Subject: Palletizing arm for small packing halls

Hello,

We fit out packing halls for small food and hardware firms. Their people still stack cartons by hand or feed blanks to small presses. We want to offer them a floor-mounted four-axis palletizing robot arm, about 300 a year.

It must handle 10 kg, gripper included, at a reach of 1,400 mm from its turning axis. It should turn at least 150° to either side and turn the load at least 300° each way. We need 150°/s for the turn on the foot, 120°/s for the arms and 300°/s for the load. Cartons must stay level throughout, even when the power goes. It should return to a taught point within ±0.2 mm.

Without power the arm must hold its load. If the control fails and a main axis overruns at full speed, no large part may be lost. After a month switched off it must still know its position.

Our halls have steel plinths 400 mm square, with four M16 anchors on a 290 mm square, and the foot must stand within them. A robot taken off for repair must go back without new teaching. It may weigh 170 kg at most, for our workshop crane. Tools follow ISO 9409-1-50-4-M6 and need one 6 mm air line. Our cabinet stands apart, runs on 220 V AC and can drive 5 kW of motors in all. Expect carton dust, some oil mist, 5 to 40 °C and two shifts.

The arm without its cabinet should cost no more than 6,000 US dollars to make. The maker is an ordinary machinery firm with sheet metal, machining, grinding, welding and painting. It buys from moulders, forges, extruders, foundries, die casters, gear cutters, heat treaters and printing bureaus.

Regards,
Purchasing

**Design reasoning**

**What 10 kg at 1,400 mm asks**

1. **Arm lengths.** The shoulder stands 130 mm ahead of the turning axis J1 and 400 mm up. The lower arm is 640 mm, the forearm 590 mm, and the tool axis lies 85 mm beyond the wrist pivot. With the elbow opened to 150°, shoulder and wrist are √(640² + 590² + 2·640·590·cos 30°) = 1,188 mm apart. Reach is 130 + 1,188 + 85 = 1,403 mm, with the tool face about 320 mm above the plinth.

2. **Torque.** Link masses are estimates.
 - J1: about 45 kg m² brought to 170°/s in 0.25 s needs 45 × 2.97 / 0.25 = 535 N m. The drive gives 490 rated and 1,200 peak.
 - J2, shoulder: load and wrist take 15.8 kg × 9.81 × 1.188 m = 184 N m; the links bring this to about 330. Reaching 140°/s in 0.25 s adds 15.8 × 1.188² × 2.44 / 0.25 = 218 for load and wrist, and less than that for the links. It gives 410 and 1,000.
 - J3, elbow: 15.8 × 9.81 × 0.59 = 91 N m, about 107 with the forearm. Reaching 180°/s as quickly adds 15.8 × 0.59² × 3.14 / 0.25 = 69. It gives 167 and 412.
 - J4, tool: a 400 mm square carton of 10 kg has 0.27 kg m²; reaching 360°/s in 0.2 s takes 8 N m. It gives 35 and 70.

 At 78 % efficiency the motors exceed the rated figures: 6 N m × 120 gives 562 N m at J1, 6 × 121 gives 566 at J2, 2.4 × 121 gives 227 at J3 and 1.3 × 50 gives 51 at J4.

**Keeping the carton level**

3. **Rods, not a fifth drive.** Another servo and gear like J4's would put about 2.1 kg at the wrist and need another drive in the cabinet. Instead, two rods and a bell crank form two parallelograms between turret and wrist. They keep the flange facing down with the power off, and they serve the price.

4. **Where the rods go flat.** The front pins stand 114 mm ahead of and 107 mm above their pivots, so that parallelogram collapses with the forearm atan(107/114) = 43° above level. The controller stops at 20° up and 70° down. At 20° up the rod still has a lever of 62 mm, and the static 12 N m of load and wrist pull it with about 200 N. The M12 rod ends are rated at 19 kN. Right- and left-hand threads let the fitter level the flange by turning the rod.

5. **Elbow drive at the elbow.** A drive at the shoulder would need a third rod and crank. At the elbow, J3's motor and reducer weigh 7.6 kg and cost J2 7.6 × 9.81 × 0.62 = 46 N m, which is within the 330 above.

**Stiff joints and light links**

6. **Reducers.** J1 to J3 use cycloidal reducers with built-in main bearings, for stiffness and small backlash. J4 uses a 50:1 strain wave set, because its mass sits at the wrist. Taper roller pairs with ground spacers take the play out of crank and wrist pivot.

7. **The shoulder joint.** Six M14 screws hold the lower arm to J2. At 76 kN each and a friction of 0.15 they carry 0.15 × 76 kN × 275 mm of summed radii = 3,100 N m. The brake can send 12 × 121 = 1,450 N m. Steel pressure plates spread the screws' force to about 135 MPa on the aluminium.

8. **Materials.** Lower arm, forearm, crank and wrist are A356 aluminium, since their mass loads J2. The turret is ductile iron and the base grey iron; their mass lies near J1.

9. **Sand casting, for the price.** A billet for the lower arm with its stop lugs would be about 205 × 866 × 133 mm, or 64 kg, mostly turned into chips. Die-casting tools don't pay at 300 a year. Sand casting gives hollow links with walls of 7 and 6 mm, and asks for 1.5° draft, cores and 3 mm of stock on machined faces.

**Eleven lines through a turning waist**

10. **A coil, not a twisted bundle.** Ten leads and the air tube must follow ±165°. Robot cable takes 360° of twist a metre. A straight riser from the sleeve's foot to the turret's clip is 166 mm long, so it would see 165 / 0.166 = 994° a metre. Instead, the sheaths are bonded into an upright band, 73 mm high, that winds like a clock spring in the base. It lies in 2¾ turns at zero, between a fixed fence and a spool that turns with the turret. The middle of the band never bends under 75 mm, 7.5 diameters of the thickest lead.

11. **Hollow J1.** A motor on the axis would block the spool's tube. It stands behind instead, and a 29-tooth pinion drives a 107-tooth wheel round the bore. With the reducer's 32.54 this makes 120:1. At 170°/s the motor turns at 3,400 rpm, of 3,500 allowed.

12. **Shoulder, elbow and wrist.** Closed conduits of 25 mm cross shoulder and elbow, and a short loop of leads crosses the wrist. Clips, fittings or ties grip the leads on both sides of each joint.

**When the control fails**

13. **Stops.** J1 to J3 meet polyurethane pads 1° past their ranges. J1's pads sit on a mild steel tongue that is meant to bend in a full-speed overrun and be replaced. J2's pads and lugs meet squarely beside its reducer.

14. **The forearm's limit.** A stop at the wrist would let the drives push against rods and crank. A steel vane leaves a fail-safe sensor at 21° up or 71° down instead, which opens the stop circuit whatever the encoders say.

15. **Power off.** Every motor has a spring-applied brake. A lithium AA cell feeds four encoders with 40 µA each; a month takes 0.16 mA × 720 h = 115 mAh, a small part of such a cell.

**Making**

- Sand cast, then machined: base, turret, shoulder cap, lower arm, forearm, crank, wrist.
- Turned: adapters, nose, retainer, flange, pins, shafts, spacers.
- Hobbed and case hardened: pinion and wheel.
- Laser-cut: panels, lids, stop tongue, vane, brackets.
- Sintered nylon: the coil's fence, whose posts, curved walls and tie slots would otherwise need a mould or long milling.
- Bought: motors, reducers, bearings, seals, rod ends, buffers, connectors, sensor.

**Assembly and service**

1. Fit the J1 reducer to the turret and set both on the base.
2. Push in the cable sleeve, then the spool with its harness from below; lay the coil and close the floor plate.
3. Fit the J1 motor and J2 drive with their leads and plugs, then the cap and rod bracket.
4. Put on the lower arm leaning 55° forward, so that its lug passes the cable chamber.
5. Add forearm, wrist, rods and crank; level the flange.
6. Draw the other leads on to their motors, fit the plugs, grease and set the zeros.

The battery comes out on its own lid. A new harness means lifting the robot off the floor, the price of the coil in the base.

**Against the brief**

- 10 kg: the drives have the torque, on estimated link masses; to be tested with the load.
- Reach 1,400 mm: met, 1,403, but only with the tool face within about 85 mm of 320 mm above the plinth.
- Turn 150°, load 300°: met, ±165° and ±360°.
- Speeds 150, 120 and 300°/s: met, 170 at J1, 140 and 180 at the arms, 360 at the tool. The motors of J2 to J4 then turn at 2,823, 3,630 and 3,000 rpm, of 3,500, 5,000 and 5,000 allowed.
- Level carton: met by the linkage between 20° up and 70° down.
- ±0.2 mm and two shifts: to be tested.
- Holding without power: met. The brakes hold 1,450 N m at J2 against 330, and 3.2 × 121 = 387 at J3 against 107.
- Overrun: missed at J2, and to be tested on J1 to J3. J2's pads take an estimated 140 J against 116 J from the falling arm, but the rotor is left to its brake. Two corners of the forward lug may see 195 MPa, above the 180 MPa yield. Before release, pads and a lug have to be worked out that stop arm and rotor together with the lower arm below yield; the model doesn't have them. J3's pads and lugs need the same sum.
- Position after a month: met, 115 mAh of about 2,400.
- Plinth and anchors: met, foot 352 mm square on the 290 mm pattern. The connector box overhangs the rear edge by 49 mm and the levers of its connectors by 94 mm, plugs aside; the buyer must say whether there is room.
- Return without teaching: two 12 mm floor pins serve it, for which each plinth must be drilled; to be tested. The buyer hasn't agreed to the drilling yet. After work on a drive it is missed, as the pins aren't enough: half a zero mark's tick at J2 is 0.3 / 104 × 1,188 = 3.4 mm at the wrist. Pinned or gauged zeros have to be drawn before release.
- 170 kg: estimated at 140, to be weighed. One M10 eye, good for 230 kg, lifts it.
- Tool flange: met, four M6 on a 50 mm circle and a 31.5 mm pilot. Air line: met as far as a tapped port under the wrist; from there the tool's own hose must follow its turn, which is to be tested.
- 220 V, 5 kW: met, 4.15 kW of motors.
- Dust, oil mist and temperature: lip seals and O-rings serve them; to be tested.
- 6,000 dollars: not costed. Sand castings, rods in place of a fifth drive, one motor type for J1 and J2, and laser-cut plates serve it.

design.py (build123d, millimetres) builds the pieces and their assembly, and ends with product, the parts list, where each made piece names the folder of its shop programs. Its other words: bodies: what moves as one, the first standing still; joins: how the copies of a body hold; joints: a tree, each at 0 in the pose drawn; loops: pins that close a linkage; couples: gears, screws, belts and cables; cables: drawn only; order: each copy with the way it comes from, and how far; show: about six seconds of the product at work; stands: false if it is held, hung or bolted down; mounted: what a wall, door or bench holds; yearly: how many are made in a year; spec: the ratings, loads, sizes and flows of such a product; drives: what moves each axis; tools: tool points with their payload; unit: two parts of one bought reducer or screw; tolerances: datums, sizes and fits that matter, by piece. Part 1 of 5:

FILE: design.py
"""Four-axis palletizing robot, 10 kg, 1,400 mm reach.

The pieces are drawn in the robot's own frame: X forward, Y along the shoulder toward its motor, Z up.
The arms, the crank and the wrist have their origins on the axis that they turn about.
"""

import functools
import math
from bisect import bisect
from dataclasses import dataclass
from itertools import accumulate

from build123d import *


# ---------------------------------------------------------------- Axes and linkage
J2_X, J2_Z = 130, 400  # shoulder axis, ahead of J1 and above the floor
ARM = 640  # shoulder to elbow; also the rear rod
FOREARM = 590  # elbow to wrist pivot; also the front rod
J4_X, TOOL_Z = 85, -82  # tool face from the wrist pivot
REAR_PIN = (-183, 80)
FRONT_PIN = (114, 107)  # X, Z of the front rod's pins from the elbow and from the wrist pivot
REAR_ROD_Y, FRONT_ROD_Y = -127, -95
SEAM_Y = -67  # the faces of turret and forearm that carry the J2 and J3 reducers
SEAM_GAP = 1
J1_RANGE, J2_RANGE, J3_RANGE, OVERRUN = (-165, 165), (-40, 80), (-60, 55), 1  # degrees; the buffers are met so far past each range
FOREARM_LIMITS = (-21, 71)  # J2 + J3, the forearm's angle below level, past which the limit sensor cuts the drives; the front parallelogram would lie flat at -43

# ---------------------------------------------------------------- Shop standards
DRAFT = 1.5  # degrees, on sand castings
STOCK = 3  # on cast faces that are machined
PLAY, PRESS = 0.04, 0.02  # comes off a pilot's diameter; goes onto a bearing seat's
SLIP = 0.02  # comes off the seat of a bearing ring that is pushed on by hand and clamped
WIDE_PLAY = 0.14  # of the large pilots, whose seats are milled in the castings
CUP_PRESS = 0.06  # comes off the seat of a bearing cup in aluminium
CLAMP_GAP = 0.2  # left open beside a ring that screws must clamp
LEAD = 0.5  # lead-in chamfer
EDGE_BREAK = 0.3  # round the castings' machined faces; it is cut but not drawn
DRILL_POINT = 140
COUNTERSINK = 1.66  # depth for an M3 countersunk head
PITCH = {2.5: 0.45, 3: 0.5, 4: 0.7, 5: 0.8, 6: 1, 8: 1.25, 10: 1.5, 12: 1.75, 14: 2}
HEAD_SEAT = {3: 6.5, 4: 8, 5: 9.5, 6: 11, 8: 15}  # counterbores
CLEAR = {2.5: 2.9, 3: 3.4, 4: 4.5, 5: 5.5, 6: 6.6, 8: 9, 10: 11, 14: 15.5, 16: 18}
CAP_HEAD = {3: (5.5, 2.5), 4: (7, 3), 5: (8.5, 4), 6: (10, 5), 8: (13, 6), 10: (16, 8), 14: (21, 12)}  # ISO 4762: head, key
UP, DOWN, FRONT, BACK, FAR, NEAR = (0, 0, 1), (0, 0, -1), (1, 0, 0), (-1, 0, 0), (0, 1, 0), (0, -1, 0)


@dataclass(frozen=True)
class Holes:
    """Like holes. at: their mouths; out: the way these face; how: drilled, tapped, reamed, sunk (flat floor) or bored (a seat)."""

    at: list
    out: tuple
    d: float
    depth: float
    how: str = "drilled"
    through: bool = False
    lead: float = 0
    fine: float = 0

    @property
    def pitch(self):
        return self.fine or PITCH[self.d]

    @property
    def drill(self):
        return round(self.d - (self.pitch if self.how == "tapped" else 0.2 if self.how == "reamed" else 0), 2)

    @property
    def drill_depth(self):
        """Of the drill's full diameter."""
        return self.depth + (0 if self.through else 3 * self.pitch if self.how == "tapped" else 2 if self.how == "reamed" else 0)

    def places(self, lift=0):
        return [Plane(Vector(p) + Vector(self.out) * lift, z_dir=self.out).location for p in self.at]

    def threads(self):
        return [{"male": False, "d": self.d, "pitch": self.pitch, "from": list(p), "to": list(Vector(p) - Vector(self.out) * self.depth)} for p in self.at]


def broken(points):
    """A polygon's corners; one given as (x, y, size) is chamfered."""
    out = []
    for before, p, after in zip([points[-1], *points], points, [*points[1:], points[0]]):
        if len(p) == 2:
            out.append(p)
        else:
            out += [tuple(p[i] + p[2] * (q[i] - p[i]) / math.dist(p[:2], q[:2]) for i in (0, 1)) for q in (before, after)]
    return out


def outline(plane, points):
    """A polygon on the plane; a corner given as (x, y, radius) is rounded."""
    clockwise = sum((b[0] - a[0]) * (b[1] + a[1]) for a, b in zip(points, [*points[1:], points[0]])) > 0
    with BuildSketch(plane) as sketch:
        Polygon(*[p[:2] for p in points[:: -1 if clockwise else 1]], align=None)
        for p in points:
            if len(p) == 3:
                fillet(sketch.vertices().sort_by_distance(p[:2])[0], p[2])
    return sketch.sketch


def half_section(points):
    """The half section (r, z) of a turned piece, with its chamfers."""
    return outline(Plane.XZ, broken(points))


def across(y):
    """The upright plane at that Y, with X and Z as its axes; it faces -Y."""
    return Plane.XZ.offset(-y)


def polar(radius, angle, centre=(0, 0)):
    return centre[0] + radius * math.cos(math.radians(angle)), centre[1] + radius * math.sin(math.radians(angle))


def ring(diameter, count, start=0, centre=(0, 0)):
    return [polar(diameter / 2, start + 360 * k / count, centre) for k in range(count)]


def grid(x, y, centre=(0, 0)):
    return [(centre[0] + i * x / 2, centre[1] + j * y / 2) for i, j in ((-1, -1), (1, -1), (1, 1), (-1, 1))]


def swung(angle, points, centre=(0, 0)):
    """Points that are given along and across the ray at that angle; a corner's radius is kept."""
    return [(*polar(v, angle + 90, polar(u, angle, centre)), *more) for u, v, *more in points]


def at_z(z, points):
    return [(x, y, z) for x, y in points]


def at_y(y, points):
    return [(x, y, z) for x, z in points]


def at_x(x, points):
    return [(x, y, z) for y, z in points]


def boss(d, start, end, draft=DRAFT):
    """A round boss of diameter d at start, which narrows toward end."""
    start, way = Vector(start), Vector(end) - Vector(start)
    if not draft:
        return Solid.make_cylinder(d / 2, way.length, Plane(start, z_dir=way))
    return Solid.make_cone(d / 2, d / 2 - way.length * math.tan(math.radians(draft)), way.length, Plane(start, z_dir=way))


def both_ways(sketch, near, far, draft=DRAFT):
    """A prism with draft to both sides of the parting on which the sketch lies: near along its normal, far against it."""
    with BuildPart() as prism:
        extrude(sketch, amount=near, taper=draft)
        extrude(sketch, amount=-far, taper=draft)
    return prism.part


def teardrop(plane, first, first_r, second, second_r):
    """Two circles and the tangents between them."""
    a, b = Vector(first), Vector(second)
    way, turn = (b - a).normalized(), math.degrees(math.acos((first_r - second_r) / (b - a).length))
    left, right = way.rotate(Axis.Z, turn), way.rotate(Axis.Z, -turn)
    with BuildSketch(plane) as sketch:
        with BuildLine():
            ThreePointArc(a + left * first_r, a - way * first_r, a + right * first_r)
            Line(a + right * first_r, b + right * second_r)
            ThreePointArc(b + right * second_r, b + way * second_r, b + left * second_r)
            Line(b + left * second_r, a + left * first_r)
        make_face()
    return sketch.sketch


def pad(at, out, width, height, corner, length, draft=DRAFT):
    """A round-cornered pad whose face lies at the point; it widens toward its root, length behind."""
    grow = length * math.tan(math.radians(draft))
    with BuildPart() as block:
        with BuildSketch(Plane(Vector(at) - Vector(out) * length, z_dir=out, x_dir=(0, 1, 0) if out[0] else (1, 0, 0))):
            RectangleRounded(width + 2 * grow, height + 2 * grow, corner + grow)
        extrude(amount=length, taper=draft)
    return block.part


def cut(*groups):
    """Takes the holes out of the piece that is being built."""
    for h in groups:
        r, tip = h.d / 2, h.drill / 2
        mouth = [(0, 0), (r + h.lead, 0), (r, -h.lead)] if h.lead else [(0, 0), (r, 0)]
        if h.through or h.how in ("sunk", "bored"):
            floor = [(r, -h.depth), (0, -h.depth)]
        else:
            floor = [(r, -h.depth), *([(tip, -h.depth), (tip, -h.drill_depth)] if tip < r else []), (0, -h.drill_depth - tip / math.tan(math.radians(DRILL_POINT / 2)))]
        cutter = Solid.revolve(half_section(mouth + floor).face(), 360, Axis.Z)
        with Locations(*h.places()):
            add(cutter, mode=Mode.SUBTRACT)


def face_off(at, out, width, length=None, over=2 * STOCK):
    """Takes the stock off a round pad, or off a square-edged one, down to the point given."""
    with Locations(Plane(at, z_dir=out, x_dir=(0, 1, 0) if out[0] else (1, 0, 0)).location):
        if length:
            Box(width, length, over, align=(Align.CENTER, Align.CENTER, Align.MIN), mode=Mode.SUBTRACT)
        else:
            Cylinder(width / 2, over, align=(Align.CENTER, Align.CENTER, Align.MIN), mode=Mode.SUBTRACT)


def turned(points, *holes):
    """A piece revolved about Z from its half section, with its holes."""
    with BuildPart() as piece:
        revolve(half_section(points), axis=Axis.Z)
        cut(*holes)
    return piece.part


def plate(width, height, corner, thickness, *holes):
    """A flat lid on z = 0 with its holes."""
    with BuildPart() as piece:
        with BuildSketch():
            RectangleRounded(width, height, corner)
        extrude(amount=thickness)
        cut(*holes)
    return piece.part


def edges_at(edges, test):
    """Those edges of which every point passes the test."""
    return [e for e in edges if all(test(e.position_at(t)) for t in (0, 0.3, 0.5, 1))]


# ---------------------------------------------------------------- Lofted bodies
def section(x, y0, y1, z0, z1, n):
    """The outline across X at x, parted at z = 0. n: 2 an ellipse, 6 nearly square. Both halves lean in by the draft."""
    y, half, edges = (y0 + y1) / 2, (y1 - y0) / 2, []
    for high in (z1, z0):
        lean = math.tan(math.radians(DRAFT)) * abs(high)
        turns = [k * math.pi / 400 for k in range(401)]
        rise = [abs(math.sin(t)) ** (2 / n) if 0 < k < 400 else 0 for k, t in enumerate(turns)]
        fine = [Vector(x, y + (half - lean * r) * math.copysign(abs(math.cos(t)) ** (2 / n), math.cos(t)), high * r) for t, r in zip(turns, rise)]
        run = [0, *accumulate((b - a).length for a, b in zip(fine, fine[1:]))]
        spots = [(bisect(run, s := run[-1] * k / 20) - 1, s) for k in range(1, 20)]
        points = [fine[0], *(fine[i] + (fine[i + 1] - fine[i]) * ((s - run[i]) / (run[i + 1] - run[i])) for i, s in spots), fine[-1]]
        ways = [Vector(0, -lean, way * high).normalized() * (run[-1] / 20) for way in (1, -1)]
        edges.append(Edge.make_spline(points, ways, parameters=list(range(21)), scale=False))
    return Wire(edges)


def row_at(rows, x):
    """The row at x, on curves that pass through the given rows and never overshoot them."""
    rates = [[(v - u) / (b[0] - a[0]) for u, v in zip(a, b)] for a, b in zip(rows, rows[1:])]
    slopes = [rates[0], *([2 * p * q / (p + q) if p * q > 0 else 0 for p, q in zip(a, b)] for a, b in zip(rates, rates[1:])), rates[-1]]
    k = min(bisect([r[0] for r in rows], x), len(rows) - 1) - 1
    h = rows[k + 1][0] - rows[k][0]
    t = (x - rows[k][0]) / h
    return [(1 + 2 * t) * (1 - t) ** 2 * a + t * (1 - t) ** 2 * h * p + t * t * (3 - 2 * t) * b + t * t * (t - 1) * h * q for a, b, p, q in zip(rows[k], rows[k + 1], slopes[k], slopes[k + 1])]


def body(rows, start, end, wall=0, count=14):
    """A smooth solid along X through rows (x, y0, y1, z0, z1, n), from start to end; with wall, the room inside it."""
    stations = [row_at(rows, start + (end - start) * k / (count - 1)) for k in range(count)]
    return Solid.make_loft([section(x, y0 + wall, y1 - wall, z0 + wall, z1 - wall, n) for x, y0, y1, z0, z1, n in stations])


# ---------------------------------------------------------------- Bought drive units
@dataclass(frozen=True)
class Cycloidal:
    """A two-stage cycloidal reducer: output face on z = 0, spur gears at the top. Pairs are (diameter, z at which it ends); rings: bores of the O-rings.

    The crankshafts stand between the groups of output screws. crank: its diameter and that of its rollers' track, which is open to both faces and passes the grease.
    """

    output: float
    neck: tuple
    flange: tuple
    spigot: tuple
    bore: float
    bolt_circle: float
    bolts: int
    bolt: float
    output_holes: list
    output_screw: float
    crank_circle: float
    crank_angles: tuple
    crank: tuple
    pin_circle: float
    sun: float
    gear_width: float
    output_ring: float

    @property
    def case_holes(self):
        return ring(self.bolt_circle, self.bolts, 180 / self.bolts)

    @property
    def gear_z(self):
        return self.spigot[1] + 3

    @property
    def case_ring(self):
        return self.spigot[0] + 4

    @property
    def output_taps(self):
        return Holes(at_z(0, self.output_holes), DOWN, self.output_screw, 2.25 * self.output_screw, "tapped")

    @property
    def cranks(self):
        return [polar(self.crank_circle / 2, angle) for angle in self.crank_angles]


@dataclass(frozen=True)
class Servo:
    """An AC servo motor: flange face on z = 0, shaft toward -z, sockets toward +x. pilot, shaft and key: (size, length); lengths: of stator, brake and encoder."""

    frame: float
    corner: float
    flange: float
    pilot: tuple
    bolt_circle: float
    bolt: float
    shaft: tuple
    key: tuple
    end_screw: float
    lengths: tuple
    encoder: float
    power_socket: tuple
    encoder_socket: tuple
    power_thread: float

    @property
    def shoulder(self):
        """z of the shoulder on the shaft."""
        return -self.pilot[1] - 2.8

    @property
    def key_z(self):
        return -self.shaft[1] + 3 + self.key[1] / 2

    def holes(self, turn=0, centre=(0, 0)):
        return ring(self.bolt_circle, 4, 45 + turn, centre)


J1_RV = Cycloidal(172, (182, 34), (222, 58), (182, 67), 66, 204, 8, 10, [polar(74, 30 + 120 * k + a) for k in range(3) for a in (-20, 0, 20)], 10, 114, (90, 210, 330), (14, 24), 158, 64, 9, 130)
J2_RV = Cycloidal(134, (160, 27), (190, 49), (148, 63), 28, 175, 16, 8, [(x, y) for x in (-39.5, 39.5) for y in (-29, 0, 29)], 14, 72, (90, 270), (14, 24), 124, 18, 9, 34)
J3_RV = Cycloidal(98, (112, 20), (140, 38), (102, 50), 16, 127, 12, 6, [(x, y) for x in (-30, 30) for y in (-20, 0, 20)], 10, 52, (90, 270), (10, 18), 86, 13, 7, 20)
WAVE_OD, WAVE_W, WAVE_PD, WAVE_CUP, WAVE_BOSS, WAVE_BORE = 85, 10, 63.5, 21.8, 40, 20  # strain wave set 25: ring, pitch circle, cup and its boss
WAVE_RING_HOLES, WAVE_BOSS_HOLES = ring(75, 12, 15), ring(30, 8)
SPLINE_SCREWS = [at for k, at in enumerate(WAVE_RING_HOLES) if k % 3 != 1]  # those that stand clear of the motor's corners
RATIO_J1_RV, RATIO_J2, RATIO_J3, RATIO_J4 = 32.54, 121, 121, 50
LARGE_SERVO = Servo(130, 165, 14, (110, 5), 145, 8, (22, 55), (6, 32), 6, (104, 42, 26), 96, (66, -20, 132), (58, 6, 159), 23)  # J1 and J2
ELBOW_SERVO = Servo(80, 104, 9, (70, 3), 90, 6, (19, 35), (6, 20), 5, (76, 32, 34), 60, (41, -14, 92), (41, 14, 122), 15)
WRIST_SERVO = Servo(60, 80, 7, (50, 3), 70, 5, (14, 30), (5, 16), 5, (58, 24, 20), 58, (31, 0, 70), (31, 0, 92), 12)


@dataclass(frozen=True)
class Finger:
    """The end stop of J2 or J3: a cast finger beside the seam with a buffer (length, width, thickness) on each flank, which a lug on the arm meets squarely."""

    angle: float
    radius: float
    thickness: float
    buffer: tuple

    @property
    def span(self):
        return self.radius - self.buffer[0] / 2, self.radius + self.buffer[0] / 2

    @property
    def height(self):
        return SEAM_GAP + self.buffer[1]

    @property
    def tip(self):
        return SEAM_Y - self.height

    def taps(self, centre=(0, 0)):
        flanks = [(swung(self.angle, [(self.radius, way * self.thickness / 2)], centre), polar(1, self.angle + way * 90)) for way in (-1, 1)]
        return [Holes(at_y(self.tip + self.buffer[1] / 2, at), (x, 0, z), 5, BUFFER_TAP, "tapped") for at, (x, z) in flanks]

    def flanks(self, centre=(0, 0)):
        """What is milled off both flanks."""
        (inner, outer), half = self.span, self.thickness / 2
        return [outline(across(SEAM_Y), swung(self.angle, grid(outer - inner + 8, 2 * STOCK, (self.radius, way * (half + STOCK))), centre)) for way in (-1, 1)]

    def lug(self, angle, way, back, centre=(0, 0)):
        """The outline of the lug that meets a buffer when its ray reaches the finger; back: its corners behind the face."""
        face = self.thickness / 2 + self.buffer[2]
        corners = [(self.span[0] - 9, face - 22), (self.span[0] - 3, face), (self.span[1], face), *((self.span[1] - u, face + v) for u, v in back)]
        return swung(angle, [(u, way * v) for u, v in corners], centre)


GLAND_THREAD, GLAND_PITCH = 32, 1.5
CONDUIT_D = 25  # corrugated, bore 20; the next size up from 20, whose bore would not pass the sheathed leads of J3 and J4
PLUG_THREAD, PLUG_PITCH = 10, 1  # grease plugs
VENT_PLUG, DRAIN_PLUG = (8, 1, 8), (12, 1.5, 10)  # DIN 906: thread, pitch, length
VENT_WAY = 12  # through a casting to a vent plug; it takes the drain hose while greasing
SIGNAL_THREAD, SOCKET_L = 12, 5
LARGE_PLUG, ELBOW_PLUG = (LARGE_SERVO.power_thread, 26, 30, 50), (ELBOW_SERVO.power_thread, 19, 15, 32)  # angled motor plugs: thread, body, its axis off the socket, its length to the cable
WRIST_PLUG, SIGNAL_PLUG = (WRIST_SERVO.power_thread, 16, 18, 32), (SIGNAL_THREAD, 14, 16, 28)
CORD, GROOVE = 2, (2.8, 1.5)  # O-rings; width and depth of their grooves
THIN_CORD, THIN_GROOVE = 1, (1.35, 0.75)
CLIP_W, CLIP_T, CLIP_LINER, CLIP_LEGS = 12, 0.8, 1.5, 1.8  # P-clips: the band's width and thickness, its rubber, both legs
CLIP_LEG = 8  # from a clip's bore to its screw, whose head must pass the loop
HARNESS_CLIP, ARM_CLIP, WRIST_CLIP = 26, 18, 14  # bores; each is a little under the leads that it grips
BUFFER_PLATE, BUFFER_TAP = 2, 10  # a buffer's steel back; the depth of its M5 thread
MARK, MARK_RISE, MARK_SCREWS = (10, 24, 1), 2.5, (-8, 8)  # zero marks, their pads and screws


def mark_taps(at, out, along):
    return Holes([tuple(Vector(at) + Vector(along) * k) for k in MARK_SCREWS], out, 2.5, 5, "tapped")


def clip_height(bore):
    """From a P-clip's seat to the middle of its bore."""
    return bore / 2 + CLIP_LINER + CLIP_T


def clip_reach(bore):
    """From the middle of a P-clip's bore to its screw."""
    return bore / 2 + CLIP_LEG


# ---------------------------------------------------------------- Base
FOOT, FOOT_CORNER, FOOT_TOP, FOOT_PAD, FOOT_RELIEF = 352, 31, 25, 71, 5
ANCHOR_SQUARE, ANCHOR_SEAT = 290, (32, 1.5)
DRUM_D, DRUM_TOP, BASE_WALL = 334, 168, 9
BOX_BACK, BOX_STEP, BOX_W, NECK_W, BOX_BOTTOM, BOX_TOP = -244, -180, 302, 246, 18, 161
BOX_MOUTH, BOX_MOUTH_Z = (224, 100), 90
DECK_Z, DECK_SEAT, DECK_PAD_D = (97, 108), 3, 184  # both sides of the deck, the reducer's pilot and the pads round it
J1_Z = 112  # output face of the J1 reducer
SLEEVE_D, SLEEVE_BORE, SLEEVE_SEAT, SLEEVE_FLANGE, SLEEVE_Z, SLEEVE_TOP = 50, 43, 56, (84, 5), 94, 242
SLEEVE_SCREWS = ring(71, 4, 45)
LINER_BORE, LINER_LIP, LINER_L = 38, (49, 3), 20  # a plastic bush in each end of the sleeve
LINER_GAP = 2  # between the upper liner and the turret, which turns over it
J1_LUG = (196, 26)  # reach and width of the turret's lug
STOP_SIZE, STOP_R, STOP_T = (20, 18, 16), 188, 20  # J1's stop blocks, almost wholly in the lug's path; the thickness of the steel tongue that carries them
STOP_NECK, STOP_NECK_X, STOP_FOOT = 19, (-202, -222), (-254, -214, 114)  # the tongue's neck and its two ends; back, front and far end of its foot
STOP_SCREWS, STOP_PAD = [(-230, 38), (-230, 100)], (-212, -12, 116)  # front and both ends of its pad on the connector box
STOP_RAY, STOP_FACE = J1_RANGE[1] + OVERRUN, J1_LUG[1] / 2 + STOP_SIZE[2]
RIB_W, RIB_Y, J1_MARK_Z = 34, 173.5, (162.5, 175.5)  # a rib on the far side carries the drain plug and the lower mark of J1
DRAIN_Y, DRAIN_Z, SUMP = 55, 103, (124, 2)  # the J1 reducer's grease leaves under its output face
PANEL_SIZE, PANEL_T = (292, 136), 5
PANEL_SCREWS = [(y, z) for y in (-134, -54, 54, 134) for z in (-60, 60)]
SOCKET_AT, SOCKET_CUTOUT, SOCKET_SCREWS = [(22, 0), (86, 0)], (82, 35), (103, 32)  # heavy-duty connectors, housing size 16 B, upright; 57 wide over their levers
AIR_AT, EARTH_AT, EARTH_POINT = (-35, 36), (-85, 36), (-176, 0, 118)  # the last: the base's own earth screw, behind the panel
BOARD_AT, BOARD_SIZE, BOARD_SCREWS, BOARD_T, STANDOFF = (-66, -14), (80, 56), (72, 48), 1.6, 10
HATCH, HATCH_T, HATCH_WINDOW, HATCH_SCREWS = (106, 74), 6, (84, 60), (94, 62)  # the battery lid
TUNNEL, TUNNEL_Z = (180, 62), 63  # from the connector box into the drum; a hand passes it beside the harness
FLOOR_D, FLOOR_T, FLOOR_Z, FLOOR_SCREWS = 336, 2, 7, ring(325, 4, 45)  # the plate that carries the harness's coil
FOOT_DOWELS = [(163, 120), (-163, -120)]  # for two 12 mm pins in the floor, so that the robot goes back to its taught place

ANCHOR_HOLES = Holes(at_z(FOOT_TOP, grid(ANCHOR_SQUARE, ANCHOR_SQUARE)), UP, CLEAR[16], FOOT_TOP, through=True, lead=ANCHOR_SEAT[1] + LEAD)
ANCHOR_SEATS = Holes(ANCHOR_HOLES.at, UP, *ANCHOR_SEAT, "sunk")
DRAIN_HOLES = Holes(at_z(DECK_Z[1], ring(260, 8, 22.5)), UP, 9, DECK_Z[1] - DECK_Z[0], through=True)
J1_SEAT = Holes([(0, 0, J1_Z + DECK_SEAT)], UP, J1_RV.output - PLAY + WIDE_PLAY, DECK_SEAT, "bored", lead=LEAD)
DECK_HOLES = Holes(at_z(SLEEVE_Z, J1_RV.output_holes), DOWN, CLEAR[10], J1_Z - SLEEVE_Z, through=True)
DECK_BORE = Holes([(0, 0, SLEEVE_Z)], DOWN, SLEEVE_SEAT, J1_Z - SLEEVE_Z, "bored", True, 1)
SLEEVE_TAPS = Holes(at_z(SLEEVE_Z, SLEEVE_SCREWS), DOWN, 5, 9, "tapped")
J1_SUMP = Holes([(0, 0, J1_Z)], UP, *SUMP, "sunk")
DRAIN_TAP = Holes([(0, RIB_Y + 1.5, DRAIN_Z)], FAR, DRAIN_PLUG[0], DRAIN_PLUG[2] + 3, "tapped", fine=DRAIN_PLUG[1])
DRAIN_WAY = Holes(DRAIN_TAP.at, FAR, DRAIN_TAP.drill, DRAIN_TAP.at[0][1] - DRAIN_Y + 6)
DRAIN_DROP = Holes([(0, DRAIN_Y, J1_Z - SUMP[1])], UP, 9, J1_Z - SUMP[1] - DRAIN_Z)
BASE_EARTH_TAP = Holes([EARTH_POINT], BACK, 6, 10, "tapped")  # on a bare, faced boss
BASE_MARK_TAPS = mark_taps((0, RIB_Y, J1_MARK_Z[0]), (0, *polar(1, 1)), FRONT)
PANEL_TAPS = Holes(at_x(BOX_BACK, [(y, BOX_MOUTH_Z + z) for y, z in PANEL_SCREWS]), BACK, 5, 11, "tapped")
FLOOR_SEAT = Holes([(0, 0, 0)], DOWN, FLOOR_D + 2, FLOOR_Z, "sunk")
FLOOR_TAPS = Holes(at_z(FLOOR_Z, FLOOR_SCREWS), DOWN, 4, 10, "tapped")
FOOT_DOWEL_HOLES = Holes(at_z(0, FOOT_DOWELS), DOWN, 12, 14, "reamed", lead=LEAD)
TONGUE_TAPS = Holes(at_z(DRUM_TOP, STOP_SCREWS), UP, 10, 18, "tapped")
STOP_TAPS = [Holes(at_z(DRUM_TOP + STOP_T / 2, swung(way * STOP_RAY, [(STOP_R, way * STOP_FACE)])), (*polar(1, way * (STOP_RAY - 90)), 0), 5, BUFFER_TAP, "tapped") for way in (-1, 1)]

# ---------------------------------------------------------------- J1 coil
# In the drum the leads' sheaths are bonded into one upright band. It winds like a clock spring between a fence on the floor plate and a spool that the turret turns
LEAD_D = {  # over screen and sheath, from the band's lower edge up
    "air": 6, "J1 power": 10, "J2 power": 10, "J3 power": 8, "J4 power": 8, "earth": 3, "J1 encoder": 6, "J2 encoder": 6, "J3 encoder": 6, "J4 encoder": 6, "sensor": 4,
}
SLIDE_D, SLIDE_T, SLIDE_PLAY = 306, 1, 0.3  # the sheet on which the band slides; its play under the fence and round each foot
BAND_Z, BAND_T = FLOOR_Z + SLIDE_T, max(LEAD_D.values())
LEAD_Z = {name: BAND_Z + top - d / 2 for (name, d), top in zip(LEAD_D.items(), accumulate(LEAD_D.values()))}
COIL_TOP = BAND_Z + sum(LEAD_D.values()) + 1  # of fence and spool
FENCE_R, SPOOL_R, SEAT_T = 143, 70, 2  # the two walls that the band is tied to
COIL_WRAP, COIL_RADII = 990, (119, 94)  # with J1 at 0: degrees from end to end, and the band's middle at each third of these
FENCE_RAY, FENCE_POST_RAYS = 205, (-31, 19, 31)  # its middle; its posts from there
FENCE_POST_D, FENCE_FOOT_D, FENCE_GUARD_R = 10, 9, 135.5
SADDLE_RAY, SADDLE_ARC = sum(FENCE_POST_RAYS[1:]) / 2, 25  # the fence's ties lie on a saddle between two posts, which is curved like the spool
SPOOL_RAY = FENCE_RAY + SADDLE_RAY + COIL_WRAP  # of the spool's ties, from which its other rays are counted
FENCE_PEG_D, FENCE_PEG_R, FENCE_RIB_D = 4, 137, 6  # two pegs place it on the floor plate
FENCE_INSERT = (4, 5, 8)  # heat-set: thread, outside, length
SPOOL_TUBE, SPOOL_BORE, SPOOL_SPIGOT, SPOOL_COLLAR, SPOOL_TOP = LINER_BORE - 0.6, 29, 42, (44, 2), 252
SPOOL_WEB_T, SPOOL_TAB_W, SPOOL_TAB_RAYS, SPOOL_TAB_PLAY = 3, 10, (84, 213, 342), 0.2
SPOOL_RIM_Z, SPOOL_RIM_RAYS = BAND_Z + 2, (58, 368)  # through the gap between these the leads turn in to the tube
FORK_Z, FORK_T, FORK_BEND, FORK_GAP, FORK_PLAY = 247, 2, 2, 33, 0.5
FORK_X, FORK_Y, FORK_THROAT, FORK_NECK, FORK_EAR = (-20.5, 29), (-29, 11), 20, 10, 5.5  # the last: from its screw to the tab's edges
TIED = [("J1 power", "J2 power"), ("J3 power", "J4 power"), ("J1 encoder", "J2 encoder"), ("J3 encoder", "J4 encoder")]  # a tie round each pair, at both ends of the band
TIE_STRAP, TIE_HEAD, TIE_SLOT, TIE_STAGGER = (3.6, 1.2), (4.6, 6.2, 6.4), (4.6, 2), 3  # the last: degrees to either side

FENCE_POSTS = [polar(FENCE_R - FENCE_POST_D / 2, ray) for ray in FENCE_POST_RAYS]
FENCE_FEET, FENCE_PEGS = FENCE_POSTS[::2], [polar(FENCE_PEG_R, way * FENCE_POST_RAYS[1]) for way in (-1, 1)]
SADDLE_AXIS = polar(FENCE_R - SPOOL_R, SADDLE_RAY)

# ---------------------------------------------------------------- Turret
RING_D, RING_Z, RING_RIM, RING_NECK_D, RING_TOP, RING_UNDER = 344, J1_Z + J1_RV.flange[1], 186, 332, 233, 224
RING_LIP = (182, 3)  # Z and step of the lip round the ring's foot
GEAR_ROOM_D, GEAR_ROOM_TOP, RV_BOSS_D = 172, 222, 228
GEAR_MODULE, PINION_TEETH, WHEEL_TEETH, BACKLASH = 1.5, 29, 107, 0.08  # backlash of each gear
WHEEL_Z, WHEEL_W, WHEEL_WEB, WHEEL_BORE, WHEEL_SCREWS = 201, 14, 7, 66, ring(77, 6)
GEAR_BEARING, GEAR_BEARING_Z, GEAR_FLOAT = (60, 78, 10), 217, 0.3
SLEEVE_SEAL, SLEEVE_SEAL_Z = (SLEEVE_D, 72, 8), 237
J1_MOTOR_X, J1_MOTOR_Z, J1_PAD_D = -GEAR_MODULE * (PINION_TEETH + WHEEL_TEETH) / 2, 250, 170
PINION_FACE, PINION_HUB = 22, 34
BARREL_D, BARREL_END, BARREL_BORE, BULKHEAD_Y = 204, 130, 186, -42
PEDESTAL = ((226, 10, 150), (345, 84, 121))  # z, X of the centre, radius
PEDESTAL_BACK, PEDESTAL_Y, TURRET_WALL, NECK_BLEND = 58, (-62, 124), 8, 8
CHAMBER_X, CHAMBER_Y, CHAMBER_FLOOR, CHAMBER_TOP, ARM_SWEEP = (-32, 76), (-135, 50), 244, 330, 119
DECK_TOP, SEAL_BOSS_D = 234, 92  # in the chamber and under the J1 motor
GLAND_AT, GLAND_PLATE_D, GLAND_PLATE_T, GLAND_HUB, GLAND_WAY, GLAND_SCREWS = (14, 281), 84, 7, (42, 10), 54, ring(70, 4, 45)
GREASE_Z, GREASE_Y = (197, 215), 176  # the near port feeds the gears; the far one stands at the grease's level
BRACKET_Z, BRACKET_PAD, BRACKET_SCREWS, BRACKET_DOWEL = 240, (-99, -132), [(-86, -119), (-50, -119)], (-68, -119)
CAP_SCREWS = ring(185, 4)
J2_FINGER = Finger(150, 120, 28, (30, 44, 20))
LUG_WAY = (142, -116)  # radius and Y of the groove in the chamber that the arm's lugs sweep
J2_OUT_Y, J2_MOTOR_Y, J2_MOTOR_TURN, J2_ADAPTER_D, J2_SEAL = -122, 12, 120, 160, (35, 52, 7)
MARK_Y = (SEAM_Y - SEAM_GAP - MARK[0] / 2 - 0.5, SEAM_Y + MARK[0] / 2 + 0.5)
HUB_D = 202
J2_VENT, J3_VENT, VENT_Y = 135, 150, -52  # the gear rooms' outlets: at these angles, between two case screws, out through the castings


def about_j2(points):
    return [(J2_X + x, J2_Z + z) for x, z in points]


def vent_way(angle, outside, inside, centre=(0, 0)):
    x, z = polar(1, angle)
    return Holes(at_y(VENT_Y, [polar(outside / 2, angle, centre)]), (x, 0, z), VENT_WAY, (outside - inside) / 2 + 1, through=True, lead=LEAD)


J1_CASE_SEAT = Holes([(0, 0, RING_Z)], DOWN, J1_RV.spigot[0] - PLAY + WIDE_PLAY, 11, "bored", lead=1)
J1_CASE_TAPS = Holes(at_z(RING_Z, J1_RV.case_holes), DOWN, 10, 19, "tapped")
GEAR_BEARING_SEAT = Holes([(0, 0, GEAR_BEARING_Z)], DOWN, GEAR_BEARING[1], GEAR_BEARING[2] + GEAR_FLOAT, "bored", lead=LEAD)
SLEEVE_SEAL_SEAT = Holes([(0, 0, GEAR_BEARING_Z + GEAR_BEARING_SEAT.depth)], DOWN, SLEEVE_SEAL[1], SLEEVE_SEAL_Z - GEAR_BEARING_Z - GEAR_BEARING_SEAT.depth, "bored", lead=LEAD)
SLEEVE_WAY = Holes([(0, 0, SLEEVE_SEAL_Z)], DOWN, SLEEVE_D + 4, SLEEVE_TOP + LINER_LIP[1] + LINER_GAP - SLEEVE_SEAL_Z, "sunk")
J1_MOTOR_GROOVE = Holes([(J1_MOTOR_X, 0, J1_MOTOR_Z)], UP, LARGE_SERVO.pilot[0] + 3 * CORD, GROOVE[1], "sunk")
J1_MOTOR_SEAT = Holes([(J1_MOTOR_X, 0, J1_MOTOR_Z - GROOVE[1])], UP, LARGE_SERVO.pilot[0], 6 - GROOVE[1], "bored", lead=LEAD)
PINION_POCKET = Holes([(J1_MOTOR_X, 0, J1_MOTOR_Z - 6)], UP, 52, 60, "sunk")
J1_MOTOR_TAPS = Holes(at_z(J1_MOTOR_Z, LARGE_SERVO.holes(0, (J1_MOTOR_X, 0))), UP, 8, 14, "tapped")
BRACKET_TAPS = Holes(at_z(BRACKET_Z, BRACKET_SCREWS), UP, 8, BRACKET_Z - RING_UNDER, "tapped", True)
BRACKET_DOWEL_HOLE = Holes(at_z(BRACKET_Z, [BRACKET_DOWEL]), UP, 6, 9, "reamed")
FIXTURE_TAPS = Holes(at_z(RING_TOP + 2, [(-20, 136), (-88, 106), (-114, -86)]), UP, 10, RING_TOP + 2 - RING_UNDER, "tapped", True)  # hold the casting on the mill; plugged, as they are no lifting points
GREASE_TAPS = [Holes([(0, way * GREASE_Y, z)], (0, way, 0), PLUG_THREAD, 10, "tapped", fine=PLUG_PITCH) for way, z in zip((-1, 1), GREASE_Z)]
GREASE_WAYS = [Holes(h.at, h.out, h.drill, GREASE_Y - GEAR_ROOM_D / 2 + 2, through=True) for h in GREASE_TAPS]
GLAND_SPOTS = [(GLAND_AT[0] + x, GLAND_AT[1] + z) for x, z in GLAND_SCREWS]
GLAND_TAPS = [Holes(at_y(y, at), out, 4, 11, "tapped", True) for y, at, out in zip(CHAMBER_Y, (GLAND_SPOTS[1:], GLAND_SPOTS), (NEAR, FAR))]
GLAND_BLIND_TAP = Holes(at_y(CHAMBER_Y[0], GLAND_SPOTS[:1]), NEAR, 4, 11, "tapped")  # the lugs' groove lies behind it
J2_ADAPTER_SEAT = Holes([(J2_X, SEAM_Y, J2_Z)], NEAR, J2_ADAPTER_D, BULKHEAD_Y - SEAM_Y, "bored", True, 1)
J2_CASE_TAPS = Holes(at_y(SEAM_Y, about_j2(J2_RV.case_holes)), NEAR, 8, 15, "tapped")
J2_BUFFER_TAPS = J2_FINGER.taps((J2_X, J2_Z))
J2_VENT_WAY = vent_way(J2_VENT, BARREL_D, J2_ADAPTER_D, (J2_X, J2_Z))
CAP_TAPS = Holes(at_y(BARREL_END, about_j2(CAP_SCREWS)), FAR, 5, 11, "tapped")
TURRET_MARK_TAPS = [mark_taps((J2_X + HUB_D / 2 + MARK_RISE, MARK_Y[1], J2_Z), FRONT, UP), mark_taps((0, RIB_Y, J1_MARK_Z[1]), FAR, FRONT)]

# ---------------------------------------------------------------- Shoulder cap and rod bracket
CAP_D, CAP_BAND, CAP_END_D, CAP_L, CAP_WALL, CAP_LUG = 200, 30, 170, 68, 4.5, 12
CAP_TAIL, CAP_TAIL_ANGLE = (133, 56, 38), 250  # reach, width and length of the pocket for the motor's plug
DUCT_Y, DUCT_WALL = 100, 7  # the turret carries that pocket on into the pedestal
BRACKET_T, BRACKET_FOOT_T = 20, 10
PIN_REACH = 19  # from a boss's face to the middle of the rod end
BRACKET_Y = REAR_ROD_Y + PIN_REACH

# ---------------------------------------------------------------- Lower arm
ARM_ENDS, ARM_FLANK_R, ARM_EDGE, ARM_WALL, ARM_CROWN = (99, 75), 1800, 12, 7, 2
ARM_OUTER, ARM_INNER = (-200, 260, 1180), (-126, 330, 1100)  # each bowed face: Y and Z of its apex, radius
ELBOW_HUB_D = 152
LOWER_RECESS, UPPER_RECESS = (88, 117, 24, -139), (59, 84, 30, -122)  # radius at the hub, reach and radius of the tip, Y of the floor
ARM_FLUTE, ARM_FLUTE_R = ((-198.4, 198), (-183.3, 458)), 16  # the groove down the outer face: Y and Z where it runs out
ROD_FLUTES, ROD_FLUTE_R = ((-96, -70, 80), (-75, 186, 720)), 11.5  # X and both Z of the grooves in the back flank that clear the rear rod from -44.5 to 85.5 degrees
EYE_POCKET, EYE_POCKET_Y = ((-73, 186), 20, (-75, 246), 12.5), (-100, -146)  # the same for its lower rod end
J2_SEAT_Y, J3_OUT_Y, STUB_Y = -140, -110, -119  # the seat of the pressure plates, the output face of the J3 reducer, the seat of the stub
PRESSURE_PLATE = (28, 86, 5)  # steel, under each row of J2's output screws
J2_PLUG_AT, J3_PLUG_AT = (8, -36), (0, -39)
CONDUIT_Y, CONDUIT_WAY = -166, (46, 38)  # the conduit's way from the lower recess into the beam
CRANK_POCKET_D, J3_POCKET_Z = 32, 31  # round each crankshaft's mouth, for an O-ring; the grease goes in by the lower one
ARM_CLIP_Z, ARM_EARTH_AT, ARM_CLIP_PAD = (160, 180), (-21, 160), (66, 42, 170)  # inside the beam: the P-clips of the conduit and of its leads, the earth screw, their pad's size and Z
ARM_EARTH_BOSS = (15, 3)  # diameter and height on that pad; it keeps the screw's hole inside the wall
ARM_BOSSES, ARM_BOSS_X, ARM_BOSS_D = ((171, -201), (484, -192)), 25, 16  # Z and Y of each pair
ARM_WINDOWS, ARM_LID_Y = (170, 502), -101  # Z of the windows on the inner side
LID, LID_T, LID_WINDOW, LID_SCREWS = (76, 50), 5, (56, 36), (62, 37)
J3_FINGER = Finger(190, 90, 22, (20, 26, 20))
J2_BACKS = ((3, 6), (46, 22), (52, 10)), ((3, 8), (56, 50), (74, 34))  # the forward stop takes three times the blow of the other
J2_LUGS = [J2_FINGER.lug(J2_FINGER.angle + end + way * OVERRUN, way, back) for end, way, back in zip(J2_RANGE, (-1, 1), J2_BACKS)]
J3_BACKS = ((1, 5), (34, 14), (38, 4)), ((1, 6), (48, 27), (54, 15))  # the lower lug stands on the beam
J3_LUGS = [J3_FINGER.lug(J3_FINGER.angle - end + way * OVERRUN, way, back, (0, ARM)) for end, way, back in zip(J3_RANGE, (1, -1), J3_BACKS)]
LUG_Y, LUG_GUSSET = -113, (116, -146)  # where the lugs end; radius and end of the gusset on J2's forward lug
FINGER_WAY = (142, -115)  # radius and Y of the step in the beam's inner face that J2's finger sweeps
STUB_FLANGE, STUB_BOSS = (98, 5), (106, -123)  # the stub's steel flange lies under J3's output screws; diameter and Y of the rim round it
PILOT_DEPTH = 3

ARM_SEAM = SEAM_Y - SEAM_GAP
J2_SKIRT = Holes([(0, ARM_SEAM, 0)], FAR, J2_RV.flange[0] + 2, 38, "sunk", lead=LEAD)
J2_NECK = Holes([(0, ARM_SEAM - 38, 0)], FAR, J2_RV.neck[0] + 4, ARM_SEAM - 38 - J2_OUT_Y - PILOT_DEPTH, "sunk")
J2_PILOT = Holes([(0, J2_OUT_Y + PILOT_DEPTH, 0)], FAR, J2_RV.output, PILOT_DEPTH, "bored", lead=LEAD)
J3_SKIRT = Holes([(0, ARM_SEAM, ARM)], FAR, J3_RV.flange[0] + 2, 31, "sunk", lead=LEAD)
J3_NECK = Holes([(0, ARM_SEAM - 31, ARM)], FAR, J3_RV.neck[0] + 4, ARM_SEAM - 31 - J3_OUT_Y - PILOT_DEPTH, "sunk")
J3_PILOT = Holes([(0, J3_OUT_Y + PILOT_DEPTH, ARM)], FAR, J3_RV.output, PILOT_DEPTH, "bored", lead=LEAD)
J2_WEB_HOLES = Holes(at_y(J2_SEAT_Y, J2_RV.output_holes), NEAR, CLEAR[14], J2_OUT_Y - J2_SEAT_Y, through=True)
J2_PLUG_TAP = Holes(at_y(J2_SEAT_Y, [J2_PLUG_AT]), NEAR, PLUG_THREAD, J2_OUT_Y - J2_SEAT_Y, "tapped", True, fine=PLUG_PITCH)
J2_POCKETS = Holes(at_y(J2_OUT_Y, J2_RV.cranks), FAR, CRANK_POCKET_D, GROOVE[1], "sunk")
J3_POCKETS = Holes(at_y(J3_OUT_Y, [(0, ARM + way * J3_POCKET_Z) for way in (1, -1)]), FAR, CRANK_POCKET_D, GROOVE[1], "sunk")
J3_WEB_HOLES = Holes(at_y(STUB_Y, [(x, ARM + z) for x, z in J3_RV.output_holes]), NEAR, CLEAR[10], J3_OUT_Y - STUB_Y, through=True)
STUB_SEAT = Holes([(0, STUB_BOSS[1], ARM)], NEAR, STUB_FLANGE[0], STUB_Y - STUB_BOSS[1], "bored", lead=LEAD)
J3_PLUG_TAP = Holes([(J3_PLUG_AT[0], STUB_Y, ARM + J3_PLUG_AT[1])], NEAR, PLUG_THREAD, J3_OUT_Y - STUB_Y, "tapped", True, fine=PLUG_PITCH)
ARM_BOSS_TAPS = Holes([(way * ARM_BOSS_X, y, z) for z, y in ARM_BOSSES for way in (-1, 1)], NEAR, 5, 24, "tapped", True, lead=LEAD)
ARM_CLAMP_TAPS = Holes(at_y(-196, [(-30, 147), (30, 147)]), NEAR, 6, 14, "tapped", True)  # left free, like the bosses, for the user's own hoses and valves
ARM_CLIP_Y = [CONDUIT_Y - clip_height(bore) for bore in (CONDUIT_D, ARM_CLIP)]  # their seats, which bring both bores into line
ARM_CLIP_TAPS = Holes([(clip_reach(bore), y, z) for bore, y, z in zip((CONDUIT_D, ARM_CLIP), ARM_CLIP_Y, ARM_CLIP_Z)], FAR, 5, 9.5, "tapped")
ARM_EARTH_Y = ARM_CLIP_Y[0] + ARM_EARTH_BOSS[1]
ARM_EARTH_TAP = Holes(at_y(ARM_EARTH_Y, [ARM_EARTH_AT]), FAR, 6, 10, "tapped")
ARM_LID_TAPS = Holes(at_y(ARM_LID_Y, [p for z in ARM_WINDOWS for p in grid(*LID_SCREWS, (0, z))]), FAR, 4, 8, "tapped")

ARM_MARK_TAPS = [mark_taps((d / 2 + MARK_RISE, MARK_Y[0], z), FRONT, UP) for d, z in ((HUB_D, 0), (ELBOW_HUB_D, ARM))]

# ---------------------------------------------------------------- Forearm
FOREARM_ROWS = [(0, -58, 32, -71, 71, 6), (60, -55, 32, -69, 65, 6), (120, -45, 31, -63, 55, 6), (180, -37, 30, -57, 47, 6), (300, -33, 29, -47, 36, 6), (450, -31, 28, -37, 27, 6), (FOREARM, -29, 28, -29, 23, 6)]
FOREARM_WALL, ROOT_END, ROOT_ROOM_D, ROOT_BULKHEAD, ROOT_BLEND = 6, 38, 130, -42, 8
TIP_D, TIP_HALF = 64, 32
FOREARM_WINDOWS, FOREARM_LID_Y = ((165, -4), (455, -5)), 33
CLIP_BOSSES, EYE_BOSS = ((150, 54), (322, 37), (494, 29)), (10, 88)  # X and Z of their tops
SENSOR_R, SENSOR_BOSS, SENSOR, SENSOR_GAP, SENSOR_NUT = 48, (22, 44), (12, 50), 2, (15, 2.5)  # the limit sensor, on the far side: its place behind the pivot, its boss's size and Y, its thread and length
J3_MOTOR_Y, J3_ADAPTER_D, J3_SEAL = -12, 112, (30, 47, 7)
PIVOT_BEARING, PIVOT_SEAL, PIVOT_SHOULDER = (25, 47, 15), (30, 47, 7), 9  # 32005
COLLAR_SCREWS, COLLAR_T = ring(140, 4, 45), 2
GROMMET, LARGE_GROMMET, COLLAR_GROMMET_X = (10, 7), (14, 10), 54.5  # hole and bore; each is slit, and its hole is slotted to the plate's edge, so that a lead goes in sideways

J3_ADAPTER_SEAT = Holes([(0, SEAM_Y, 0)], NEAR, J3_ADAPTER_D, ROOT_BULKHEAD - SEAM_Y, "bored", True, 1)
J3_CASE_TAPS = Holes(at_y(SEAM_Y, J3_RV.case_holes), NEAR, 6, 15, "tapped")
J3_BUFFER_TAPS = J3_FINGER.taps()
J3_VENT_WAY = vent_way(J3_VENT, ELBOW_HUB_D, J3_ADAPTER_D)
COLLAR_TAPS = Holes(at_y(ROOT_END, COLLAR_SCREWS), FAR, 4, 10, "tapped")
TIP_SEATS = [Holes([(FOREARM, way * TIP_HALF, 0)], (0, way, 0), PIVOT_BEARING[1] - CUP_PRESS, TIP_HALF - PIVOT_SHOULDER, "bored", lead=1) for way in (-1, 1)]
TIP_BORE = Holes([(FOREARM, -PIVOT_SHOULDER, 0)], NEAR, 41, 2 * PIVOT_SHOULDER, "sunk", True)
FOREARM_LID_TAPS = Holes(at_y(FOREARM_LID_Y, [p for at in FOREARM_WINDOWS for p in grid(*LID_SCREWS, at)]), FAR, 4, 8, "tapped")
CLIP_TAPS = Holes([(x, -2, z) for x, z in CLIP_BOSSES], UP, 5, 14, "tapped", True, lead=LEAD)  # left free for the user's own hoses
EYE_TAP = Holes([(EYE_BOSS[0], -8, EYE_BOSS[1])], UP, 10, 26, "tapped", True, lead=LEAD)  # the one lifting point, for an eye bolt DIN 580 M10, 230 kg; at its zeros the robot hangs within 6 degrees of upright
SENSOR_TAP = Holes([(FOREARM - SENSOR_R, SENSOR_BOSS[1], 0)], FAR, SENSOR[0], 26, "tapped", True, fine=1)
FOREARM_MARK_TAPS = mark_taps((ELBOW_HUB_D / 2 + MARK_RISE, MARK_Y[1], 0), FRONT, UP)

# ---------------------------------------------------------------- Bell crank, rods and their pins
CRANK_HUB_D, CRANK_HUB_Y, CRANK_T, CRANK_POCKET, CRANK_EDGE = 62, (-181, -136), 16, 5, 3.5
CRANK_JOG = ((-70, -186), (20, -162))  # X and Y of the outer face where its ramp begins and ends
CRANK_CAP, CRANK_CAP_SCREWS = (56, 3), ring(48, 4, 45)
CRANK_BEARING, CRANK_SEAL, CRANK_SHOULDER = (17, 40, 13.25), (22, 40, 7), (-160.25, -157.25)  # 30203
CRANK_NUT, PIVOT_NUT = (15, 25, 5, 21), (20, 32, 6, 26)  # thread, diameter, height and bearing face of lock nuts KM2 and KM4 to DIN 981, pitch 1
PIN_BOSS_D, PIN_FLANGE, PIN_PILOT, PIN_SCREWS = 37, (36, 7), (14, 12), ring(25, 3, 90)
ROD_D, ROD_WALL = 19, 2
ROD_END_BORE, ROD_END_BALL, ROD_END_W, ROD_END_L = 12, 22.23, 16, 50  # female rod end M12
STUD_THREAD, STUD_COLLAR, STUD_SPIGOT, STUD_FLATS, STUD_AT = 29, 22, 20, 17, 61  # STUD_AT: from the pin to the collar
JAM_NUT = (18, 6)


def pin_seat(at, y, out, through=0):
    """The pilot hole and the three threads for a rod pin."""
    return Holes(at_y(y, [at]), out, PIN_PILOT[0], through or PIN_PILOT[1] + 1, "reamed", bool(through), LEAD), Holes(at_y(y, [(at[0] + x, at[1] + z) for x, z in PIN_SCREWS]), out, 4, 10, "tapped")


CRANK_SEATS = [Holes([(0, y, 0)], out, CRANK_BEARING[1] - CUP_PRESS, abs(y - floor), "bored", lead=LEAD) for y, floor, out in zip(CRANK_HUB_Y, CRANK_SHOULDER, (NEAR, FAR))]
CRANK_BORE = Holes([(0, CRANK_SHOULDER[1], 0)], FAR, 35, CRANK_SHOULDER[1] - CRANK_SHOULDER[0], "sunk", True)
CRANK_CAP_TAPS = Holes(at_y(CRANK_HUB_Y[0], CRANK_CAP_SCREWS), NEAR, 3, 9, "tapped")
CRANK_PINS = [pin_seat(REAR_PIN, REAR_ROD_Y - PIN_REACH, FAR), pin_seat(FRONT_PIN, FRONT_ROD_Y - PIN_REACH, FAR)]
BRACKET_PIN = pin_seat((J2_X + REAR_PIN[0], J2_Z + REAR_PIN[1]), BRACKET_Y, NEAR, BRACKET_T)

# ---------------------------------------------------------------- Wrist
WRIST_D, WRIST_Z, WRIST_WELL_D = 124, (-16, 14), 92
CHEEK_Y, CHEEK_BOSS_D, CHEEK_FACE, SLOT_X = (35, 59), 52, 66, 36
HORN_Y, HORN_RIB = (FRONT_ROD_Y + PIN_REACH, -40), (20, 6, -67)  # the rib's width, offset and outer Y
PIVOT_CAP, PIVOT_SCREWS = (48, 4), ring(40, 3, 90)
WAVE_Z = -21  # underside of the circular spline
NOSE_D, NOSE_STEP_D, NOSE_STEP, NOSE_END, RETAINER_END = 70, 92, -41, -65, -71
RETAINER_SCREWS = ring(63, 12, 15)
OUTPUT_BEARING, OUTPUT_BEARING_Z, OUTPUT_SEAL = (30, 55, 10), -63, (40, 52, 7)
OUTPUT_END, FLANGE_SCREWS, FLANGE_DOWEL = -67, ring(19, 4, 45), (10.5, 0)
FLANGE_D, FLANGE_T, FLANGE_RECESS, FLANGE_CIRCLE = 63, 10, (31.5, 6.5), 50  # ISO 9409-1-50-4-M6
CLAMP_RING_T, WAVE_WASHER = 2, (5.3, 20, 3)
AIR_PORT = (46, 45)
CHEEK_RIB, CHEEK_RIB_T = ((6, -12), (14, -30, 4), (46, -30), (46, -12)), 8  # under the near cheek
VANE_R, VANE_T = 56, 2  # the limit sensor's steel vane, under the far cap
LEAD_SCREWS, LEAD_SEAT_D, LEAD_BRACKET_T = [(63, 51), (77, 54)], 22, 5  # the leads' bracket, under the far rim
WRIST_CLIP_AT, WRIST_CLIP_TURN = (20, 104), 25  # their P-clip stands on it, close to the pivot's axis, so that the pivot twists their loop and hardly bends it
J4_VENT, ZERO_LINE = (135, -27), (2, 0.4)  # angle and Z of the nose's grease plug; the cutter and depth of J4's zero line, on the far side


def about_j4(points):
    return [(J4_X + x, y) for x, y in points]


CHEEK_BORES = [Holes([(0, way * CHEEK_FACE, 0)], (0, way, 0), PIVOT_SEAL[0], CHEEK_FACE - CHEEK_Y[0], "bored", True, LEAD) for way in (-1, 1)]
CHEEK_TAPS = [Holes(at_y(way * CHEEK_FACE, PIVOT_SCREWS), (0, way, 0), 3, 8, "tapped") for way in (-1, 1)]
HORN_PIN = pin_seat(FRONT_PIN, HORN_Y[0], NEAR)
WAVE_GROOVE = Holes([(J4_X, 0, WRIST_Z[0])], DOWN, WAVE_OD + 2 * GROOVE[0], GROOVE[1] - CLAMP_GAP, "sunk")  # its O-ring closes the gap to the nose
WAVE_SEAT = Holes([(J4_X, 0, WRIST_Z[0] + WAVE_GROOVE.depth)], DOWN, WAVE_OD, WAVE_Z + WAVE_W - WRIST_Z[0] - WAVE_GROOVE.depth, "bored", lead=LEAD)
WAVE_RELIEF = Holes([(J4_X, 0, WAVE_Z + WAVE_W)], DOWN, 66, 1, "sunk")
J4_MOTOR_GROOVE = Holes([(J4_X, 0, 0)], UP, WRIST_SERVO.pilot[0] + 2 * THIN_GROOVE[0], THIN_GROOVE[1], "sunk")
J4_MOTOR_SEAT = Holes([(J4_X, 0, -THIN_GROOVE[1])], UP, WRIST_SERVO.pilot[0], -WAVE_Z - WAVE_W - THIN_GROOVE[1], "bored", True, 0.3)
J4_MOTOR_TAPS = Holes(at_z(0, about_j4(WRIST_SERVO.holes())), UP, 5, -WAVE_Z - WAVE_W, "tapped", True)
WAVE_HOLES = Holes(at_z(0, about_j4(SPLINE_SCREWS)), UP, CLEAR[4], -WAVE_Z - WAVE_W, through=True)
AIR_WAY = Holes(at_z(WRIST_Z[1], [AIR_PORT]), UP, 6, WRIST_Z[1] - WRIST_Z[0], "tapped", True)
LEAD_TAPS = Holes(at_z(WRIST_Z[0], LEAD_SCREWS), DOWN, 5, 10, "tapped")
AIR_SEAT = Holes(at_z(WRIST_Z[0], [AIR_PORT]), DOWN, 13, 2, "sunk")  # the tool's fitting seals on it


# ================================================================ Base
PANEL_STOCK = STOCK + 1.5  # the draft takes some of it


def box_plan(z):
    side = [(BOX_BACK - PANEL_STOCK, BOX_W / 2), (BOX_STEP, BOX_W / 2, 9), (BOX_STEP, NECK_W / 2, 9), (-DRUM_D / 4, NECK_W / 2)]
    return outline(Plane.XY.offset(z), side + [(p[0], -p[1], *p[2:]) for p in reversed(side)])


@functools.cache
def base_outside():
    """As cast, parted at the top of the foot."""
    inner, seat, back, (front, near, far) = DRUM_D / 2 - BASE_WALL, DECK_PAD_D / 2, BOX_BACK - 1.5, STOP_PAD
    with BuildPart() as base:
        extrude(box_plan(FOOT_TOP), amount=BOX_TOP - FOOT_TOP, taper=1)
        fillet([e for e in base.edges().group_by(Axis.Z)[-1] if abs(e.center().Y) > 1], 4)
        extrude(box_plan(FOOT_TOP), amount=BOX_BOTTOM - FOOT_TOP, taper=DRAFT)
        add(boss(DRUM_D, (0, 0, FOOT_TOP), (0, 0, DRUM_TOP + STOCK), 1))
        revolve(outline(Plane.XZ, [(inner, FOOT_TOP), (DRUM_D / 2 + 5, FOOT_TOP), (DRUM_D / 2 + 1.5, FOOT_TOP + 1.5), (DRUM_D / 2 - 1, FOOT_TOP + 7), (inner, FOOT_TOP + 7)]), axis=Axis.Z)
        with BuildSketch(Plane.XY.offset(FOOT_TOP)):
            RectangleRounded(FOOT, FOOT, FOOT_CORNER)
        extrude(amount=-FOOT_TOP - STOCK, taper=DRAFT)
        for size in ((FOOT + 20, FOOT - 2 * FOOT_PAD), (FOOT - 2 * FOOT_PAD, FOOT + 20)):  # reliefs between the four pads
            add(pad((0, 0, FOOT_RELIEF), UP, *size, 1, FOOT_RELIEF + STOCK + 1, 8), mode=Mode.SUBTRACT)
        add(pad(((back + front) / 2, (near + far) / 2, DRUM_TOP + STOCK), UP, front - back, far - near, 4, DRUM_TOP + STOCK - BOX_TOP + 2))  # for the stop tongue
        add(pad((0, RIB_Y - 6, DRUM_TOP + STOCK), UP, RIB_W, 12 - 2 * (DRUM_TOP + STOCK - J1_MARK_Z[0]) * math.tan(math.radians(1)), 3, DRUM_TOP + STOCK - FOOT_TOP, 1))
        well = [(0, J1_Z + STOCK), (seat - 10, J1_Z + STOCK), (seat - 8, J1_Z + DECK_SEAT + STOCK), (seat, J1_Z + DECK_SEAT + STOCK), (seat + 4, DECK_Z[1], 4), (inner - 4, DECK_Z[1], 8), (inner - 2, DRUM_TOP + 10), (0, DRUM_TOP + 10)]
        revolve(outline(Plane.XZ, well), axis=Axis.Z, mode=Mode.SUBTRACT)
        add(pad((0, (seat + inner) / 2, DRAIN_Z + 10), UP, 20, inner - seat + 6, 2, 8, 10))  # rib over the drain
    return base.part


@functools.cache
def base_room():
    """The cored room under the deck and in the connector box; it runs out below and behind."""
    inner, seat = DRUM_D / 2 - BASE_WALL - 1, DECK_PAD_D / 2
    with BuildPart() as room:
        add(pad((BOX_BACK - 20, 0, BOX_MOUTH_Z), BACK, *BOX_MOUTH, 12, 160, 0))
        add(pad((BOX_BACK + 18, 0, BOX_MOUTH_Z), BACK, BOX_W - 22, BOX_TOP - FOOT_TOP - 12, 12, BOX_STEP - BOX_BACK - 29, 0))
        add(boss(DRUM_D - 3, (0, 0, 0), (0, 0, DRUM_TOP), 0), mode=Mode.SUBTRACT)
        for x, y in STOP_SCREWS:  # bosses under the roof
            add(boss(32, (x, y, BOX_TOP), (x, y, BOX_MOUTH_Z + BOX_MOUTH[1] / 2 + 1), 5), mode=Mode.SUBTRACT)
        add(boss(24, Vector(EARTH_POINT) + (16, 0, 0), Vector(EARTH_POINT) - (STOCK, 0, 0), 10), mode=Mode.SUBTRACT)
        add(pad((BOX_STEP - 20, 0, TUNNEL_Z), BACK, *TUNNEL, 12, 90, 0))
        revolve(outline(Plane.XZ, [(0, -30), (inner - 6, -30), (inner, FOOT_TOP), (inner - 1, DECK_Z[0], 10), (seat + 5, DECK_Z[0]), (seat - 2, SLEEVE_Z - STOCK), (0, SLEEVE_Z - STOCK)]), axis=Axis.Z)
        add(pad((0, (seat + inner) / 2, DRAIN_Z - 8.5), DOWN, 20, inner - seat + 12, 2, 8, 10), mode=Mode.SUBTRACT)  # rib under the drain
    return room.part
